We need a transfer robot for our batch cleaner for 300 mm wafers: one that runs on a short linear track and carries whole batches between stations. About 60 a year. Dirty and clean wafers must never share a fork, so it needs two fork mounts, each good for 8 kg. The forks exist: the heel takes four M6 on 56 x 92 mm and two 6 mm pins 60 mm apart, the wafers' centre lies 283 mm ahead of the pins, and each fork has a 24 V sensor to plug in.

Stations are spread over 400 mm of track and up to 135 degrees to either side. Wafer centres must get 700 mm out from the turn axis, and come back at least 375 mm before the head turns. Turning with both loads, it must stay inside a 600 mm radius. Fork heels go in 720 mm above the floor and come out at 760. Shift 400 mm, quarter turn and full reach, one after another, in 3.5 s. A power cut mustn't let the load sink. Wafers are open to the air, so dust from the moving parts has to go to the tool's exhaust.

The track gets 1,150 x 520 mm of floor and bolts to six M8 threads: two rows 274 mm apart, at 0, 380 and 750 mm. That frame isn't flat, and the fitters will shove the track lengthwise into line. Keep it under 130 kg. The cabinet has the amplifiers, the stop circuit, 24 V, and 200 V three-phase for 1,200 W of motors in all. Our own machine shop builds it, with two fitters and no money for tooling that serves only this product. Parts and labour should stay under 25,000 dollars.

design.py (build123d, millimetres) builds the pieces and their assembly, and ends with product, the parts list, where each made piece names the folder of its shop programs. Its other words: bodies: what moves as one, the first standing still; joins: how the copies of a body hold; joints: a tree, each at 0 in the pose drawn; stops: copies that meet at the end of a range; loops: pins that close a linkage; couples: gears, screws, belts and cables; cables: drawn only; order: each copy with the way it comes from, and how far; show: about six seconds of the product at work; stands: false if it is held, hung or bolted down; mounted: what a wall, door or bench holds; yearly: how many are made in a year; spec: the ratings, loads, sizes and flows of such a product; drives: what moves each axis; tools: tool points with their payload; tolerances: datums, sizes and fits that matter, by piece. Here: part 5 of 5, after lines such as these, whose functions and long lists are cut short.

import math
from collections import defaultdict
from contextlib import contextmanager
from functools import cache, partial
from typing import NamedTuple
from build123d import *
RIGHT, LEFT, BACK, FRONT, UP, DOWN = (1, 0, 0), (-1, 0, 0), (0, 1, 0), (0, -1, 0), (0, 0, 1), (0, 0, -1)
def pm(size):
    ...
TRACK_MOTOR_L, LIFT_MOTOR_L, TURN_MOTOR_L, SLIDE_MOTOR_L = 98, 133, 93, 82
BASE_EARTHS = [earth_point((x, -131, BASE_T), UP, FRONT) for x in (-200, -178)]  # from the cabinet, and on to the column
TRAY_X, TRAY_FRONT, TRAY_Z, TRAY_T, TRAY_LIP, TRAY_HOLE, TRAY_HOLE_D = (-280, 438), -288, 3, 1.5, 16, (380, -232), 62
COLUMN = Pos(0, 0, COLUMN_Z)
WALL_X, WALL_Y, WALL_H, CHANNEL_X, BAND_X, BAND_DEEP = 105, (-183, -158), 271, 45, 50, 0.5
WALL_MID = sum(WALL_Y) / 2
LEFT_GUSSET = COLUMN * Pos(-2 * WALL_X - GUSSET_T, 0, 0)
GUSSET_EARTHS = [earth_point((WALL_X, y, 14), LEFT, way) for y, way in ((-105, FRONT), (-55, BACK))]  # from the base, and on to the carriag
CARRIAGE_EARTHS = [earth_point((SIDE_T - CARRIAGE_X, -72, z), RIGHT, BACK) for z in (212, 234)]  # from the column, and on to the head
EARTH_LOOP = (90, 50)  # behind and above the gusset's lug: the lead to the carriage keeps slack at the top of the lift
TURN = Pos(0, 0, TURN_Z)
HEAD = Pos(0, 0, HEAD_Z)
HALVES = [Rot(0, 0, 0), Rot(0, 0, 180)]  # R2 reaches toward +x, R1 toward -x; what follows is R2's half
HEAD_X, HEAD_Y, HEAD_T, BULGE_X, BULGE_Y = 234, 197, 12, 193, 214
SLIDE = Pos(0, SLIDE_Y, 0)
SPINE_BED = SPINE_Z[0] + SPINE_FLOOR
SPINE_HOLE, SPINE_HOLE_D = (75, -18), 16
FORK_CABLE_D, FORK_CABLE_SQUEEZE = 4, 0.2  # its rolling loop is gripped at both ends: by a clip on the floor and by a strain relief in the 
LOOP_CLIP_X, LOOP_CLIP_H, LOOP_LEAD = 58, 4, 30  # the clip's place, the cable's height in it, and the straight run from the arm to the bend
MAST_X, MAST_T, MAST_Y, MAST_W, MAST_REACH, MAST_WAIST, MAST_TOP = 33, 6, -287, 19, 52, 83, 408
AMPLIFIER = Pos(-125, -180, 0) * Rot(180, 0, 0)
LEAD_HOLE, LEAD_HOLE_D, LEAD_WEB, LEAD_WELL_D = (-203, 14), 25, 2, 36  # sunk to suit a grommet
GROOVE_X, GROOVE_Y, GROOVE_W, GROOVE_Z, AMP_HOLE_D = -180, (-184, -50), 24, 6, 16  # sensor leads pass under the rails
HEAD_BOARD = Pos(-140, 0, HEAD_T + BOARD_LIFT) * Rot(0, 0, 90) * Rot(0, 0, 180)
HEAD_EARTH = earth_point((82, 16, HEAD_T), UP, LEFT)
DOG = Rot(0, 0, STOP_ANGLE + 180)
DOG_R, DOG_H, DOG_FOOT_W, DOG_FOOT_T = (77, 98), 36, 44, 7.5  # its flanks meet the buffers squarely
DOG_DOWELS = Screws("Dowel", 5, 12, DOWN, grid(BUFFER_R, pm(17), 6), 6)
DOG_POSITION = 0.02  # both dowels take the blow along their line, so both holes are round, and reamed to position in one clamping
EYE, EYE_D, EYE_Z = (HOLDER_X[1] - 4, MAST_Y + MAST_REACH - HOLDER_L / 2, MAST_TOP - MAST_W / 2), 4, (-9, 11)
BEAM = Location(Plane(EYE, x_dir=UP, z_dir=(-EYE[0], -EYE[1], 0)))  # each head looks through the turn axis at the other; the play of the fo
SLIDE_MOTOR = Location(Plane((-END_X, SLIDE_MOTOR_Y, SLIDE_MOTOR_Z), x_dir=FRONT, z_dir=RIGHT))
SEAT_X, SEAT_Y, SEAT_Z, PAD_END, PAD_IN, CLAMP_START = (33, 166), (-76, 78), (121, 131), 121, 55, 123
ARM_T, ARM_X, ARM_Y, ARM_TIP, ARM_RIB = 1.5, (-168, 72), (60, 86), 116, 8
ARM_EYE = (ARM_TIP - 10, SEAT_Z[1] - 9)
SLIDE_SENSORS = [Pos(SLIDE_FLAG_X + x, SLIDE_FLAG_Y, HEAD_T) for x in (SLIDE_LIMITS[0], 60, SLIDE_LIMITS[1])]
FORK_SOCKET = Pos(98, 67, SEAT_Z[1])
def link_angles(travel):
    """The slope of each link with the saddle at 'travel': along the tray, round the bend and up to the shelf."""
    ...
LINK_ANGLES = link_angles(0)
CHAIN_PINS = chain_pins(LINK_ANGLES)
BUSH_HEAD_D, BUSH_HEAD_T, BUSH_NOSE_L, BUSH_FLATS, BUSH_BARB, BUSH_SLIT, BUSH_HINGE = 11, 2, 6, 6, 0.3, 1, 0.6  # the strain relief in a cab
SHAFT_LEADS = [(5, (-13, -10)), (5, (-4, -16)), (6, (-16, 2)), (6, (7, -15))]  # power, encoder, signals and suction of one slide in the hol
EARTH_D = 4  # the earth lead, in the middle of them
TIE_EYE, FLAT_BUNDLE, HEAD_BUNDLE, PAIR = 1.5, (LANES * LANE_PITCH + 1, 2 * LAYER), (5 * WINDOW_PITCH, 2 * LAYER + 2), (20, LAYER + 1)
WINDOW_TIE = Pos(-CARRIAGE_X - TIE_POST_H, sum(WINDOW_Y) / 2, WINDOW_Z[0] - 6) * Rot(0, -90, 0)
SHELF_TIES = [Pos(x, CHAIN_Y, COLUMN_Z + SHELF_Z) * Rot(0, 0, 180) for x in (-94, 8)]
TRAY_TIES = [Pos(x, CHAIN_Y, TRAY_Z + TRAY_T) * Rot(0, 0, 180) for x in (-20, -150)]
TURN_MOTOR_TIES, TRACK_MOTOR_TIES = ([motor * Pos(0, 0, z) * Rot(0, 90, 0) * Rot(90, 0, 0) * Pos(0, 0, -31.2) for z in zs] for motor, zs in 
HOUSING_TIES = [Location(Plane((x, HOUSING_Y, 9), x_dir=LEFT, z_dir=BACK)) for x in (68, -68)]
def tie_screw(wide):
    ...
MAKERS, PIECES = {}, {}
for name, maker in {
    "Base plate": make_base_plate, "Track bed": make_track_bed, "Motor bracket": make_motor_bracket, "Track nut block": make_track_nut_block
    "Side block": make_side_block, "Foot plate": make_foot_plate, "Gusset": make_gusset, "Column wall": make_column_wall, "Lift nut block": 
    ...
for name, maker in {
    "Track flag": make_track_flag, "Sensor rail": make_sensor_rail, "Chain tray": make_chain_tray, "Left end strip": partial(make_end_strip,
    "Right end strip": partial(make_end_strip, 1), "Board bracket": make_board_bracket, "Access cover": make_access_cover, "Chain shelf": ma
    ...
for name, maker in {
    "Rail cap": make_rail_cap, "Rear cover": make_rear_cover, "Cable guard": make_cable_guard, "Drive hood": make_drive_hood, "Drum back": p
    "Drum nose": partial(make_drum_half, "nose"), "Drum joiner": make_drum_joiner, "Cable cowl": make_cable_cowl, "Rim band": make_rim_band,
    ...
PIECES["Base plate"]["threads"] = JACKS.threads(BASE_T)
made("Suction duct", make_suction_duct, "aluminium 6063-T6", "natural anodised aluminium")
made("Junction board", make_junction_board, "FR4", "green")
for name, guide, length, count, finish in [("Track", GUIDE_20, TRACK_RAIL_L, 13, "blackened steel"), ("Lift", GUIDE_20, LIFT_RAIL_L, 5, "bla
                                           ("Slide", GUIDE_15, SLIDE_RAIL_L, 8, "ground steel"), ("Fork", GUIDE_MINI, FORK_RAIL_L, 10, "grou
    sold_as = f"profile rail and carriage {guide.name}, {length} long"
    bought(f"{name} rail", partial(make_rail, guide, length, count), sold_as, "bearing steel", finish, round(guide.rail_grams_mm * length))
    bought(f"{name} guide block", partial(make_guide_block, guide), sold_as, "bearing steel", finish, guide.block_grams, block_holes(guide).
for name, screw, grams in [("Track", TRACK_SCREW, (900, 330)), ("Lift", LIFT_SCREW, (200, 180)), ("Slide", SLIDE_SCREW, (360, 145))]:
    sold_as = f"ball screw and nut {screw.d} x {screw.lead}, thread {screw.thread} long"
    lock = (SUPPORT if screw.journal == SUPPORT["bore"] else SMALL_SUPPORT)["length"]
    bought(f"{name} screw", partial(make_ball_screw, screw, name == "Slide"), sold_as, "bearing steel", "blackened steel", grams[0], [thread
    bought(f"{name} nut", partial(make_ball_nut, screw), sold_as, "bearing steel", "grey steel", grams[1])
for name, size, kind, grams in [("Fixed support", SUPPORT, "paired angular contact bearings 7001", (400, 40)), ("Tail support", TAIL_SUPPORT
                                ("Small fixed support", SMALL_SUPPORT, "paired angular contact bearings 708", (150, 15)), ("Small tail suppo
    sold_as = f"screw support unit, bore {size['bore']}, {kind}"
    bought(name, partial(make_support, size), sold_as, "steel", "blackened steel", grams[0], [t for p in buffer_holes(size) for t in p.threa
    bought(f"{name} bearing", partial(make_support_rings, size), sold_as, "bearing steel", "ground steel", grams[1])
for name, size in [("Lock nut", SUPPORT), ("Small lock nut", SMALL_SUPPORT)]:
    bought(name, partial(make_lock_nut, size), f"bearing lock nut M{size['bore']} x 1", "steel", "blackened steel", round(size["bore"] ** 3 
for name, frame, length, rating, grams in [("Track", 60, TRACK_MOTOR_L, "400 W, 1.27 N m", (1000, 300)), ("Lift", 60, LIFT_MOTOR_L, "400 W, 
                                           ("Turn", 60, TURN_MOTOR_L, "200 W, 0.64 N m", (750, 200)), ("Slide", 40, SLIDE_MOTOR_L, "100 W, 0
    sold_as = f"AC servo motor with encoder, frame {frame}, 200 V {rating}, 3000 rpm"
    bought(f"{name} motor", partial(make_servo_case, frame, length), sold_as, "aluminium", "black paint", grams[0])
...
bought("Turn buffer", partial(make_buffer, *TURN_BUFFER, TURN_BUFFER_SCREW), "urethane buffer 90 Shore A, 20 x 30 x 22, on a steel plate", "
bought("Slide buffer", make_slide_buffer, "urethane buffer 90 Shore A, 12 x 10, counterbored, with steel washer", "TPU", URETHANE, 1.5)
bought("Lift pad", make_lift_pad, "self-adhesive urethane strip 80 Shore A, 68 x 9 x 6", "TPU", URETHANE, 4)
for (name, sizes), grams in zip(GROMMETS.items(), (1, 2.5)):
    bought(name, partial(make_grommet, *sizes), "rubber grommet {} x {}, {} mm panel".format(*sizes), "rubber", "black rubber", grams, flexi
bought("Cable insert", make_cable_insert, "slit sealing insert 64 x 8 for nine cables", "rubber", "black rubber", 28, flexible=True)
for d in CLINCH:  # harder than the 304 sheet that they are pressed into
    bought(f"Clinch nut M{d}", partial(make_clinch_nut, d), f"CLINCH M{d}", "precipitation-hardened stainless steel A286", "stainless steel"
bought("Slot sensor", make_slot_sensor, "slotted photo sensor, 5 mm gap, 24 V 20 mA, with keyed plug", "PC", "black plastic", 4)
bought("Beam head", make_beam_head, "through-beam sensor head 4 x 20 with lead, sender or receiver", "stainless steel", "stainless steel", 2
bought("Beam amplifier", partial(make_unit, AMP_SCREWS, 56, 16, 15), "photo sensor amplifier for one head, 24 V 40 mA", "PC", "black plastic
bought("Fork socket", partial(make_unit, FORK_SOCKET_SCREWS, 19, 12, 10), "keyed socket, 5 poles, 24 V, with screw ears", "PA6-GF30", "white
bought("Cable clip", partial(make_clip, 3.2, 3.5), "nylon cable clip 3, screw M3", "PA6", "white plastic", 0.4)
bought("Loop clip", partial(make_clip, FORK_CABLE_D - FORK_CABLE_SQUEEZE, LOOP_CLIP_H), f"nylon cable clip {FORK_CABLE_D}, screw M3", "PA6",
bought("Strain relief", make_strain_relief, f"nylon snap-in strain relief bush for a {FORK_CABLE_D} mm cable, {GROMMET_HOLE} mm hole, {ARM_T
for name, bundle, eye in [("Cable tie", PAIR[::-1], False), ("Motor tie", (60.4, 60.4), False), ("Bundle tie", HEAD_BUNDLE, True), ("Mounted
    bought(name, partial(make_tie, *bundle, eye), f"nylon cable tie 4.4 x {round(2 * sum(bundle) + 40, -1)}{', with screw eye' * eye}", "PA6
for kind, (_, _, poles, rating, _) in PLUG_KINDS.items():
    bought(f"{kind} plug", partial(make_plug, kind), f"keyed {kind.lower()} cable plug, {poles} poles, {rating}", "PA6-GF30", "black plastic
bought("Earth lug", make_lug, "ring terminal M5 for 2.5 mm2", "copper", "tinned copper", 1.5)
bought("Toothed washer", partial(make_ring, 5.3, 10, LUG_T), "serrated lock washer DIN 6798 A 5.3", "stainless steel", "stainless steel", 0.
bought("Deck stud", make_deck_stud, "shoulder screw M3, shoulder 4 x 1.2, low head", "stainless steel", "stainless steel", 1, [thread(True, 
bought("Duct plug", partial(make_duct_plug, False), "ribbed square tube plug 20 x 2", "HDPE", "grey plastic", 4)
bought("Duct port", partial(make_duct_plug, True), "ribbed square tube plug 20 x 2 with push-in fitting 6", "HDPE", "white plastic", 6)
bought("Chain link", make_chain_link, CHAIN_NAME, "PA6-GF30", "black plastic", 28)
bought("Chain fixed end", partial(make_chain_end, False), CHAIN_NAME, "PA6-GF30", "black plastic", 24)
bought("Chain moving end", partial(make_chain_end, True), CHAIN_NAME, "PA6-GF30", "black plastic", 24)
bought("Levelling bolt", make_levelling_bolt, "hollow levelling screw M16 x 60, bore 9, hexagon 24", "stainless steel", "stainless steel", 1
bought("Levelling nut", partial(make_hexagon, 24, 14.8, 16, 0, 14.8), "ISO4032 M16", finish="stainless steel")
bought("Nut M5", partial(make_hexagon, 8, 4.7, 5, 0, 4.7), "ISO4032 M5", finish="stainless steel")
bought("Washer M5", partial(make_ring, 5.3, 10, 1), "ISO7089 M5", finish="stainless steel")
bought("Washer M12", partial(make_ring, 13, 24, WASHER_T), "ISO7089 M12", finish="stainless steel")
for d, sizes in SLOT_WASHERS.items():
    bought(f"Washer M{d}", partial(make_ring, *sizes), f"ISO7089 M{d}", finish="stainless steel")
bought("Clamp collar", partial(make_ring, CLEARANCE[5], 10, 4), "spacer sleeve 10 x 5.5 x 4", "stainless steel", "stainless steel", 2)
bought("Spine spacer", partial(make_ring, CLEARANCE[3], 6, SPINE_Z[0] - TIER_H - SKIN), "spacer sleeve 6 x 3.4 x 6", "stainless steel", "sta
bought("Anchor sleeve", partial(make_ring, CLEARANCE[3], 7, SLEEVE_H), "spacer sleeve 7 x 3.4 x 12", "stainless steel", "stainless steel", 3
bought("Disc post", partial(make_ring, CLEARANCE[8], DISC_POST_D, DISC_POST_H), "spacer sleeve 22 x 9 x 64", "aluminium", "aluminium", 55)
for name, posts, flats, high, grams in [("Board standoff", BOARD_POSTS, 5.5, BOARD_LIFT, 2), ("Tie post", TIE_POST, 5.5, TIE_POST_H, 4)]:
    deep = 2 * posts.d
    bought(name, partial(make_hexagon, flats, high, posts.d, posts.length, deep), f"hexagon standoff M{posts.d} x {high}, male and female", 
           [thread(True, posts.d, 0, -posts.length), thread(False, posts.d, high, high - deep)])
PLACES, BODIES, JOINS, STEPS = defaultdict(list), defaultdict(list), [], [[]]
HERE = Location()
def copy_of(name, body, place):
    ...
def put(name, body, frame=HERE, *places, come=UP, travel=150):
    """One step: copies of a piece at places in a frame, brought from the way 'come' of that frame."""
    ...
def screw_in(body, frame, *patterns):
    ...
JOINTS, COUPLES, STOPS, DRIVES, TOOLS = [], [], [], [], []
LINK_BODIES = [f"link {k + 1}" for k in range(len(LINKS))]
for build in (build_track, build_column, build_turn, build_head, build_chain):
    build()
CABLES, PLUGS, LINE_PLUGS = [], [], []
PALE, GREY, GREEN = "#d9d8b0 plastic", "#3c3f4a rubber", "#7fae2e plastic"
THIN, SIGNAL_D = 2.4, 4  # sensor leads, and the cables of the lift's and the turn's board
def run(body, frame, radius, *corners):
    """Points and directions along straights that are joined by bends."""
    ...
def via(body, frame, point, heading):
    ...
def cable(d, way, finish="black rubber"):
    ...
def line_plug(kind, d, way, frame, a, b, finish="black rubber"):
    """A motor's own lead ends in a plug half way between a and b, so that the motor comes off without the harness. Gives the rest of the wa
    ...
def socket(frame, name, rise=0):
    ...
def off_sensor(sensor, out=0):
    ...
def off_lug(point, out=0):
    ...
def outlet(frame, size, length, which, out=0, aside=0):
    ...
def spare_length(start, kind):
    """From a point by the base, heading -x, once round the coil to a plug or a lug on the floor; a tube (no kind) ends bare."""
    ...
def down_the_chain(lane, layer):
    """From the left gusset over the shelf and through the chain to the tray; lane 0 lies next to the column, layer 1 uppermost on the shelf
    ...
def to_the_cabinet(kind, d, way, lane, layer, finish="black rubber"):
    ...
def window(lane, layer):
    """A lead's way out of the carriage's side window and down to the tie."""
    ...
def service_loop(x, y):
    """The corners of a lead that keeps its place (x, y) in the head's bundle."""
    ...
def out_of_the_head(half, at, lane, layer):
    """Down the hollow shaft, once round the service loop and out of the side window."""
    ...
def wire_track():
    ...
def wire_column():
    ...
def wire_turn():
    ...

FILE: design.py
def wire_earth():
    supply, onward = BASE_EARTHS
    x, y, z = off_lug(supply, 18)
    cable(EARTH_D, run("frame", HERE, 14, off_lug(supply), (x, y, z), (TRAY_X[0] + 45, y - 25, z), (TRAY_X[0], y - 25, z))[:-1] + spare_length((TRAY_X[0], y - 25, z), "Earth"), GREEN)
    way, (x, _, z) = down_the_chain(7, 0), off_lug(onward)
    (u, v, w), (_, y, low) = off_lug(LEFT_GUSSET * GUSSET_EARTHS[0]), way[-1][1]
    cable(EARTH_D, via("saddle", HERE, (u, v, w), FRONT) + way[1:] + run("frame", HERE, 14, (x + 18, y, low), (x, y, low + 10), (x, y + 45, z + 4), off_lug(onward, 20), off_lug(onward))[1:], GREEN)
    _, *outside = window(1, 1)
    u, v, w = off_lug(LEFT_GUSSET * GUSSET_EARTHS[1])
    way = run("lift", COLUMN, 12, off_lug(CARRIAGE_EARTHS[0]), (off_lug(CARRIAGE_EARTHS[0])[0], *outside[0][1:]), *outside)
    way += via("lift", COLUMN, (u, outside[-1][1], outside[-1][2] - 22), DOWN)  # it passes between the gusset and the other leads
    cable(EARTH_D, way + via("saddle", HERE, (u, v + EARTH_LOOP[0], w + EARTH_LOOP[1]), DOWN) + via("saddle", HERE, (u, v, w), FRONT), GREEN)
    way = run("head", HEAD, 13, off_lug(HEAD_EARTH), off_lug(HEAD_EARTH, 12), (24, 0, 40), (0, 0, 40), (0, 0, -25))
    cable(EARTH_D, way + run("lift", COLUMN, 24, *service_loop(0, 0)[:-1], off_lug(CARRIAGE_EARTHS[1], 45), off_lug(CARRIAGE_EARTHS[1])), GREEN)


def wire_head(r, half, lanes):
    head, slide = HEAD * half, HEAD * half * SLIDE
    for which, (kind, (d, at), x, y, aside) in enumerate(zip(("Power", "Encoder"), SHAFT_LEADS, (-209, -196), (-43, -31), pm(4))):  # their plugs lie under the lead cover
        hole, z = (LEAD_HOLE[0] + aside, LEAD_HOLE[1]), -13.5
        way = via("head", head, outlet(SLIDE * SLIDE_MOTOR, 40, SLIDE_MOTOR_L, which), (0, 3, 1))  # rising, clear of the lead cover's edge
        way += run("head", head, 15, (x, -37, z), (x, hole[1], z), (*hole, 32), (hole[0] + 8, y, 32), (-50, y, 32), (*at, 32), (*at, 0))
        to_the_cabinet(kind, d, line_plug(kind, d, way, head, (x, -35, z), (x, -3, z), GREY) + out_of_the_head(half, at, *lanes[which]), *lanes[which], GREY)
    (d, at), (x, y, _) = SHAFT_LEADS[2], socket(HEAD_BOARD, "J1")
    to_the_cabinet("Signal", d, run("head", head, 19, socket(HEAD_BOARD, "J1"), (x, y, 49), (*at, 49), (*at, 0)) + out_of_the_head(half, at, *lanes[2]), *lanes[2])
    d, at = SHAFT_LEADS[3]
    to_the_cabinet(None, d, run("head", head, 19, (-60, -49, 42), (*at, 42), (*at, 0)) + out_of_the_head(half, at, *lanes[3]), *lanes[3], PALE)
    floor = GROOVE_Z + 2.5

    def up_to_board(x, name, z):
        end = socket(HEAD_BOARD, name)
        return (x, GROOVE_Y[1] + 2, floor), (x, GROOVE_Y[1] + 2, z), (*end[:2], z), end

    for k, (sensor, name) in enumerate(zip(SLIDE_SENSORS, ("J4", "J3", "J2"))):
        (x, y, z), lane, low = off_sensor(SLIDE * sensor), GROOVE_X - 7 + 3 * k, HEAD_T + 2.5 * k
        along = [(x - 6, y, z), (x - 24, y + 9.4, low), (GROOVE_X + 14, y + 9.4, low)] if k else [(lane, y, z - 2)]
        cable(THIN, run("head", head, 7.5, (x, y, z), *along, (lane, y + 12, floor + 0.5), *up_to_board(lane, name, 42 + 3 * k)))
    (x, y, _), lane = AMPLIFIER.position, GROOVE_X + 3
    cable(THIN, run("head", head, 8, (x - 28, y, -9), (lane, y - 3, -9), (lane, y - 3, floor), *up_to_board(lane, "J6", 39)))
    clips, eye = (MAST_X - MAST_T / 2 - 3.5, MAST_Y + 14), (BEAM * Pos(0, 0, EYE_Z[0])).position
    cable(2.2, run("head", head, 14, (x + 28, y, -9), (x + 55, y, -9), (-40, -200, -3), (clips[0] - 3, -200, -3), (clips[0] - 3, clips[1], -3), (*clips, 30), (*clips, eye.Z), eye))
    # The fork's cable lies in the middle housing as a rolling loop, whose bend travels with the stage.
    (x, y), low, high, end = SPINE_HOLE, SPINE_BED + LOOP_CLIP_H, ARM_EYE[1], socket(HEAD_BOARD, "J5")
    bend, arm, tip = (high - low) / 2, ARM_Y[1] - 5, ARM_EYE[0]
    way = run("head", head, 12, end, (*end[:2], 53), (-100, y + 6, 53), (-40, y - 8, 52), (x - 30, y - 8, 44), (x + 5, y, 44), (x + 5, y, low), (x - 25, y, low))
    way += [p for dx, z, heading in [(0, low, LEFT), (-bend, low + bend, UP), (0, high, RIGHT)] for p in via(f"stage {r}", head, (ARM_X[0] - LOOP_LEAD + dx, y, z), heading)]
    top, (x, y, _) = SEAT_Z[1] + ARM_T + 4, FORK_SOCKET.position
    climb = [(ARM_X[0] + dx, ARM_Y[1] + dy, z) for dx, dy, z in ((14, -4, high - 3), (36, -4, high - 3), (50, 0, high), (76, 0, top))]  # clear of the housing's end at every reach
    cable(FORK_CABLE_D, way + run(f"fork {r}", slide, 12, (ARM_X[0] - BUSH_NOSE_L, tip, high), (ARM_X[0] + 14, tip, high), *climb, (ARM_X[0] + 100, arm, top), (60, arm, top), (x, y + 19, top), (x, y + 6, top)), PALE)


def tie(name, body, *places):
    STEPS[-1].append({"put": [copy_of(name, body, place) for place in places], "in_place": "tied"})
    return STEPS[-1][-1]["put"]


wire_track()
wire_column()
wire_turn()
wire_earth()
wire_head("R2", HALVES[0], [(3, 1), (3, 0), (4, 0), (2, 0)])
wire_head("R1", HALVES[1], [(5, 1), (5, 0), (4, 1), (2, 1)])
for name, bundle, body, frame, places in [("Long mounted tie", FLAT_BUNDLE, "saddle", HERE, SHELF_TIES), ("Long mounted tie", FLAT_BUNDLE, "frame", HERE, TRAY_TIES), ("Mounted tie", PAIR, "lift", TURN, HOUSING_TIES),
                                          ("Bundle tie", HEAD_BUNDLE, "lift", COLUMN, [WINDOW_TIE])]:
    tie(name, body, *[frame * place for place in places])
    screw_in(body, frame, tie_screw(bundle[0]).moved(*places))
tie("Cable tie", "saddle", COLUMN * Pos(-98, WALL_MID, WALL_H + 2))
for motor, body, places in [("Turn motor-1", "lift", TURN_MOTOR_TIES), ("Track motor-1", "frame", TRACK_MOTOR_TIES)]:
    JOINS += [[copy, motor, "tie"] for copy in tie("Motor tie", body, *places)]
for name, place in PLUGS:
    put(name, "frame", place, travel=30)
for name, body, place in LINE_PLUGS:
    STEPS[-1].append({"put": [copy_of(name, body, place)], "in_place": "threaded"})  # its halves are crimped to the two leads and pushed together


def travel(start, end, seconds, **others):
    """A move of the track, in steps, with the chain rolling along; 'others' gives each further joint its two ends."""
    count, moves = abs(end - start) // 10, []
    for k in range(1, count + 1):
        x = start + (end - start) * k / count
        turned_by = [now - drawn for now, drawn in zip(link_angles(x), LINK_ANGLES)]
        links = {body: round(a - before, 3) for body, a, before in zip(LINK_BODIES, turned_by, [0, *turned_by])}
        moves.append({"move": {"track": x, **links, **{j: round(a + (b - a) * k / count, 2) for j, (a, b) in others.items()}}, "seconds": round(seconds / count, 3), "steady": True})
    return moves


def serve(r, lift):
    """Reach into a station, lift or set down the wafers, and draw back, all short of the limit sensors."""
    return [{"move": {f"reach {r}": 210}, "seconds": 1}, {"move": {"lift": lift}, "seconds": 0.4}, {"move": {f"reach {r}": 0}, "seconds": 1}]


SHOW = [*travel(0, 240, 1, turn=(0, -90)), *serve("R2", 45), *travel(240, 0, 1, turn=(-90, 30)), *serve("R1", 0)]


def close_dowels(dowels, along, face):
    """A drawing's notes for two round dowel holes: the joint face and the first hole are the datums."""
    points = [tuple(place.position) for place in dowels.places(along)]
    return {"general": "ISO 2768-mK", "datums": [face, points[0]], "features": [{"at": p, "size": "H7", "position": DOG_POSITION} for p in points]}


DOG_FACE = (DOG_R[0] + 3, 0, 0)
TOLERANCES = {"Turn dog": close_dowels(DOG_DOWELS, DOG_DOWELS.grip + 3, DOG_FACE),
              "Head plate": close_dowels(DOG_DOWELS.moved(DOG), DOG_DOWELS.grip - 3, tuple((DOG * Pos(DOG_FACE)).position))}

@cache
def shape(name):
    return MAKERS[name]()


def copies(name):
    return [place * shape(name) for place in PLACES[name]]


if __name__ == "__main__":
    assembly = Compound(children=[
        *copies("Base plate"),  # Base plate
        *copies("Track bed"),  # Track bed
        *copies("Motor bracket"),  # Motor bracket
        *copies("Track nut block"),  # Track nut block
        *copies("Saddle"),  # Saddle
        *copies("Side block"),  # Side block
        *copies("Foot plate"),  # Foot plate
        *copies("Gusset"),  # Gusset
        *copies("Column wall"),  # Column wall
        *copies("Lift nut block"),  # Lift nut block
        *copies("Back plate"),  # Back plate
        *copies("Side plate"),  # Side plate
        *copies("Window plate"),  # Window plate
        *copies("Turn base"),  # Turn base
        *copies("Turn housing"),  # Turn housing
        *copies("Outer clamp ring"),  # Outer clamp ring
        *copies("Inner clamp ring"),  # Inner clamp ring
        *copies("Gear plate"),  # Gear plate
        *copies("Disc"),  # Disc
        *copies("Stop block"),  # Stop block
        *copies("Hub"),  # Hub
        *copies("Head plate"),  # Head plate
        *copies("End plate"),  # End plate
        *copies("Spine floor"),  # Spine floor
        *copies("Spine end"),  # Spine end
        *copies("Sensor bracket"),  # Sensor bracket
        *copies("Bracket foot"),  # Bracket foot
        *copies("Slide motor plate"),  # Slide motor plate
        *copies("Slide nut block"),  # Slide nut block
        *copies("Slide carriage"),  # Slide carriage
        *copies("Stage floor"),  # Stage floor
        *copies("Stage end"),  # Stage end
        *copies("Fork carriage"),  # Fork carriage
        *copies("Fork seat"),  # Fork seat
        *copies("Fork clamp"),  # Fork clamp
        *copies("Partition"),  # Partition
        *copies("Fork pad"),  # Fork pad
        *copies("Lift stop"),  # Lift stop
        *copies("Turn dog"),  # Turn dog
        *copies("Beam holder"),  # Beam holder
        *copies("Track flag"),  # Track flag
        *copies("Sensor rail"),  # Sensor rail
        *copies("Chain tray"),  # Chain tray
        *copies("Left end strip"),  # Left end strip
        *copies("Right end strip"),  # Right end strip
        *copies("Board bracket"),  # Board bracket
        *copies("Access cover"),  # Access cover
        *copies("Chain shelf"),  # Chain shelf
        *copies("Lift flag"),  # Lift flag
        *copies("Hollow shaft"),  # Hollow shaft
        *copies("Tension plate"),  # Tension plate
        *copies("Origin strap"),  # Origin strap
        *copies("Home flag"),  # Home flag
        *copies("Inner stage blade"),  # Inner stage blade
        *copies("Outer stage blade"),  # Outer stage blade
        *copies("Slide flag"),  # Slide flag
        *copies("Belt anchor"),  # Belt anchor
        *copies("Inner fork blade"),  # Inner fork blade
        *copies("Outer fork blade"),  # Outer fork blade
        *copies("Cable arm"),  # Cable arm
        *copies("Cover stay"),  # Cover stay
        *copies("Limit flag"),  # Limit flag
        *copies("Track shim"),  # Track shim
        *copies("Lift shim"),  # Lift shim
        *copies("Slide shim"),  # Slide shim
        *copies("Rail cap"),  # Rail cap
        *copies("Rear cover"),  # Rear cover
        *copies("Cable guard"),  # Cable guard
        *copies("Drive hood"),  # Drive hood
        *copies("Drum back"),  # Drum back
        *copies("Drum nose"),  # Drum nose
        *copies("Drum joiner"),  # Drum joiner
        *copies("Cable cowl"),  # Cable cowl
        *copies("Rim band"),  # Rim band
        *copies("Side cover"),  # Side cover
        *copies("Deck"),  # Deck
        *copies("Hatch"),  # Hatch
        *copies("Belt cover"),  # Belt cover
        *copies("Spine cover"),  # Spine cover
        *copies("Amplifier cover"),  # Amplifier cover
        *copies("Lead cover"),  # Lead cover
        *copies("Stage top"),  # Stage top
        *copies("Stage side"),  # Stage side
        *copies("Middle deck"),  # Middle deck
        *copies("Deck edge"),  # Deck edge
        *copies("Suction duct"),  # Suction duct
        *copies("Junction board"),  # Junction board
        *copies("Track rail"),  # Track rail
        *copies("Track guide block"),  # Track guide block
        *copies("Lift rail"),  # Lift rail
        *copies("Lift guide block"),  # Lift guide block
        *copies("Slide rail"),  # Slide rail
        *copies("Slide guide block"),  # Slide guide block
        *copies("Fork rail"),  # Fork rail
        *copies("Fork guide block"),  # Fork guide block
        *copies("Track screw"),  # Track screw
        *copies("Track nut"),  # Track nut
        *copies("Lift screw"),  # Lift screw
        *copies("Lift nut"),  # Lift nut
        *copies("Slide screw"),  # Slide screw
        *copies("Slide nut"),  # Slide nut
        *copies("Fixed support"),  # Fixed support
        *copies("Fixed support bearing"),  # Fixed support bearing
        *copies("Tail support"),  # Tail support
        *copies("Tail support bearing"),  # Tail support bearing
        *copies("Small fixed support"),  # Small fixed support
        *copies("Small fixed support bearing"),  # Small fixed support bearing
        *copies("Small tail support"),  # Small tail support
        *copies("Small tail support bearing"),  # Small tail support bearing
        *copies("Lock nut"),  # Lock nut
        *copies("Small lock nut"),  # Small lock nut
        *copies("Track motor"),  # Track motor
        *copies("Track rotor"),  # Track rotor
        *copies("Lift motor"),  # Lift motor
        *copies("Lift rotor"),  # Lift rotor
        *copies("Turn motor"),  # Turn motor
        *copies("Turn rotor"),  # Turn rotor
        *copies("Slide motor"),  # Slide motor
        *copies("Slide rotor"),  # Slide rotor
        *copies("Gearhead"),  # Gearhead
        *copies("Gearhead output"),  # Gearhead output
        *copies("Gearhead input"),  # Gearhead input
        *copies("Turn bearing outer ring"),  # Turn bearing outer ring
        *copies("Turn bearing inner ring"),  # Turn bearing inner ring
        *copies("Coupling"),  # Coupling
        *copies("Drive pulley"),  # Drive pulley
        *copies("Motor pulley"),  # Motor pulley
        *copies("Screw pulley"),  # Screw pulley
        *copies("Turn pulley"),  # Turn pulley
        *copies("Turn belt"),  # Turn belt
        *copies("Motor belt"),  # Motor belt
        *copies("Doubling belt"),  # Doubling belt
        *copies("Idler"),  # Idler
        *copies("Idler stud"),  # Idler stud
        *copies("Belt clamp"),  # Belt clamp
        *copies("Track buffer"),  # Track buffer
        *copies("Turn buffer"),  # Turn buffer
        *copies("Slide buffer"),  # Slide buffer
        *copies("Lift pad"),  # Lift pad
        *copies("Drum grommet"),  # Drum grommet
        *copies("Big grommet"),  # Big grommet
        *copies("Cable insert"),  # Cable insert
        *copies("Clinch nut M3"),  # Clinch nut M3
        *copies("Clinch nut M4"),  # Clinch nut M4
        *copies("Slot sensor"),  # Slot sensor
        *copies("Beam head"),  # Beam head
        *copies("Beam amplifier"),  # Beam amplifier
        *copies("Fork socket"),  # Fork socket
        *copies("Cable clip"),  # Cable clip
        *copies("Loop clip"),  # Loop clip
        *copies("Strain relief"),  # Strain relief
        *copies("Cable tie"),  # Cable tie
        *copies("Motor tie"),  # Motor tie
        *copies("Bundle tie"),  # Bundle tie
        *copies("Mounted tie"),  # Mounted tie
        *copies("Long mounted tie"),  # Long mounted tie
        *copies("Power plug"),  # Power plug
        *copies("Encoder plug"),  # Encoder plug
        *copies("Brake plug"),  # Brake plug
        *copies("Signal plug"),  # Signal plug
        *copies("Earth lug"),  # Earth lug
        *copies("Toothed washer"),  # Toothed washer
        *copies("Deck stud"),  # Deck stud
        *copies("Duct plug"),  # Duct plug
        *copies("Duct port"),  # Duct port
        *copies("Chain link"),  # Chain link
        *copies("Chain fixed end"),  # Chain fixed end
        *copies("Chain moving end"),  # Chain moving end
        *copies("Levelling bolt"),  # Levelling bolt
        *copies("Levelling nut"),  # Levelling nut
        *copies("Nut M5"),  # Nut M5
        *copies("Washer M5"),  # Washer M5
        *copies("Washer M12"),  # Washer M12
        *copies("Washer M4"),  # Washer M4
        *copies("Washer M6"),  # Washer M6
        *copies("Clamp collar"),  # Clamp collar
        *copies("Spine spacer"),  # Spine spacer
        *copies("Anchor sleeve"),  # Anchor sleeve
        *copies("Disc post"),  # Disc post
        *copies("Board standoff"),  # Board standoff
        *copies("Tie post"),  # Tie post
        *copies("Cap screw M5x10"),  # Cap screw M5x10
        *copies("Cap screw M5x25"),  # Cap screw M5x25
        *copies("Button screw M4x10"),  # Button screw M4x10
        *copies("Button screw M3x4"),  # Button screw M3x4
        *copies("Cap screw M6x40"),  # Cap screw M6x40
        *copies("Button screw M3x8"),  # Button screw M3x8
        *copies("Cap screw M5x20"),  # Cap screw M5x20
        *copies("Cap screw M4x16"),  # Cap screw M4x16
        *copies("Cap screw M5x16"),  # Cap screw M5x16
        *copies("Cap screw M8x40"),  # Cap screw M8x40
        *copies("Cap screw M6x35"),  # Cap screw M6x35
        *copies("Cap screw M6x25"),  # Cap screw M6x25
        *copies("Dowel 6x20"),  # Dowel 6x20
        *copies("Button screw M3x6"),  # Button screw M3x6
        *copies("Cap screw M8x35"),  # Cap screw M8x35
        *copies("Cap screw M6x30"),  # Cap screw M6x30
        *copies("Dowel 10x24"),  # Dowel 10x24
        *copies("Cap screw M12x35"),  # Cap screw M12x35
        *copies("Cap screw M8x25"),  # Cap screw M8x25
        *copies("Cap screw M5x30"),  # Cap screw M5x30
        *copies("Dowel 5x20"),  # Dowel 5x20
        *copies("Cap screw M5x12"),  # Cap screw M5x12
        *copies("Cap screw M6x20"),  # Cap screw M6x20
        *copies("Set screw M5x8"),  # Set screw M5x8
        *copies("Cap screw M8x90"),  # Cap screw M8x90
        *copies("Dowel 5x16"),  # Dowel 5x16
        *copies("Cap screw M4x10"),  # Cap screw M4x10
        *copies("Cap screw M5x35"),  # Cap screw M5x35
        *copies("Cap screw M4x12"),  # Cap screw M4x12
        *copies("Dowel 5x12"),  # Dowel 5x12
        *copies("Cap screw M8x20"),  # Cap screw M8x20
        *copies("Cap screw M3x16"),  # Cap screw M3x16
        *copies("Button screw M3x16"),  # Button screw M3x16
        *copies("Set screw M3x4"),  # Set screw M3x4
        *copies("Cap screw M4x20"),  # Cap screw M4x20
        *copies("Dowel 4x12"),  # Dowel 4x12
        *copies("Button screw M4x12"),  # Button screw M4x12
        *copies("Cap screw M6x16"),  # Cap screw M6x16
        *copies("Cap screw M3x25"),  # Cap screw M3x25
        *copies("Cap screw M3x12"),  # Cap screw M3x12
        *copies("Cap screw M3x10"),  # Cap screw M3x10
        *copies("Dowel 6x24"),  # Dowel 6x24
        *copies("Cap screw M3x20"),  # Cap screw M3x20
        *copies("Power line plug 7"),  # Power line plug 7
        *copies("Encoder line plug 6"),  # Encoder line plug 6
        *copies("Brake line plug 4"),  # Brake line plug 4
        *copies("Power line plug 5"),  # Power line plug 5
        *copies("Encoder line plug 5"),  # Encoder line plug 5
        *copies("Button screw M3x5"),  # Button screw M3x5
    ])

product = {
    "name": "Wafer transfer robot on a linear track",
    "yearly": 60,
    "pieces": PIECES,
    "bodies": BODIES,
    "joins": JOINS,
    "joints": JOINTS,
    "stops": STOPS,
    "loops": [{"between": [LINK_BODIES[-1], "saddle"], "at": CHAIN_PINS[-1], "axis": BACK}],
    "couples": COUPLES,
    "drives": DRIVES,
    "tools": TOOLS,
    "cables": CABLES,
    "order": STEPS[0],
    "tolerances": TOLERANCES,
    "show": SHOW,
    "mounted": ["Base plate-1"],  # by six M8 bolts through the levelling screws
    "stands": False,
    "spec": {"grams": 105000, "volts": 200, "watts": 1200},
}
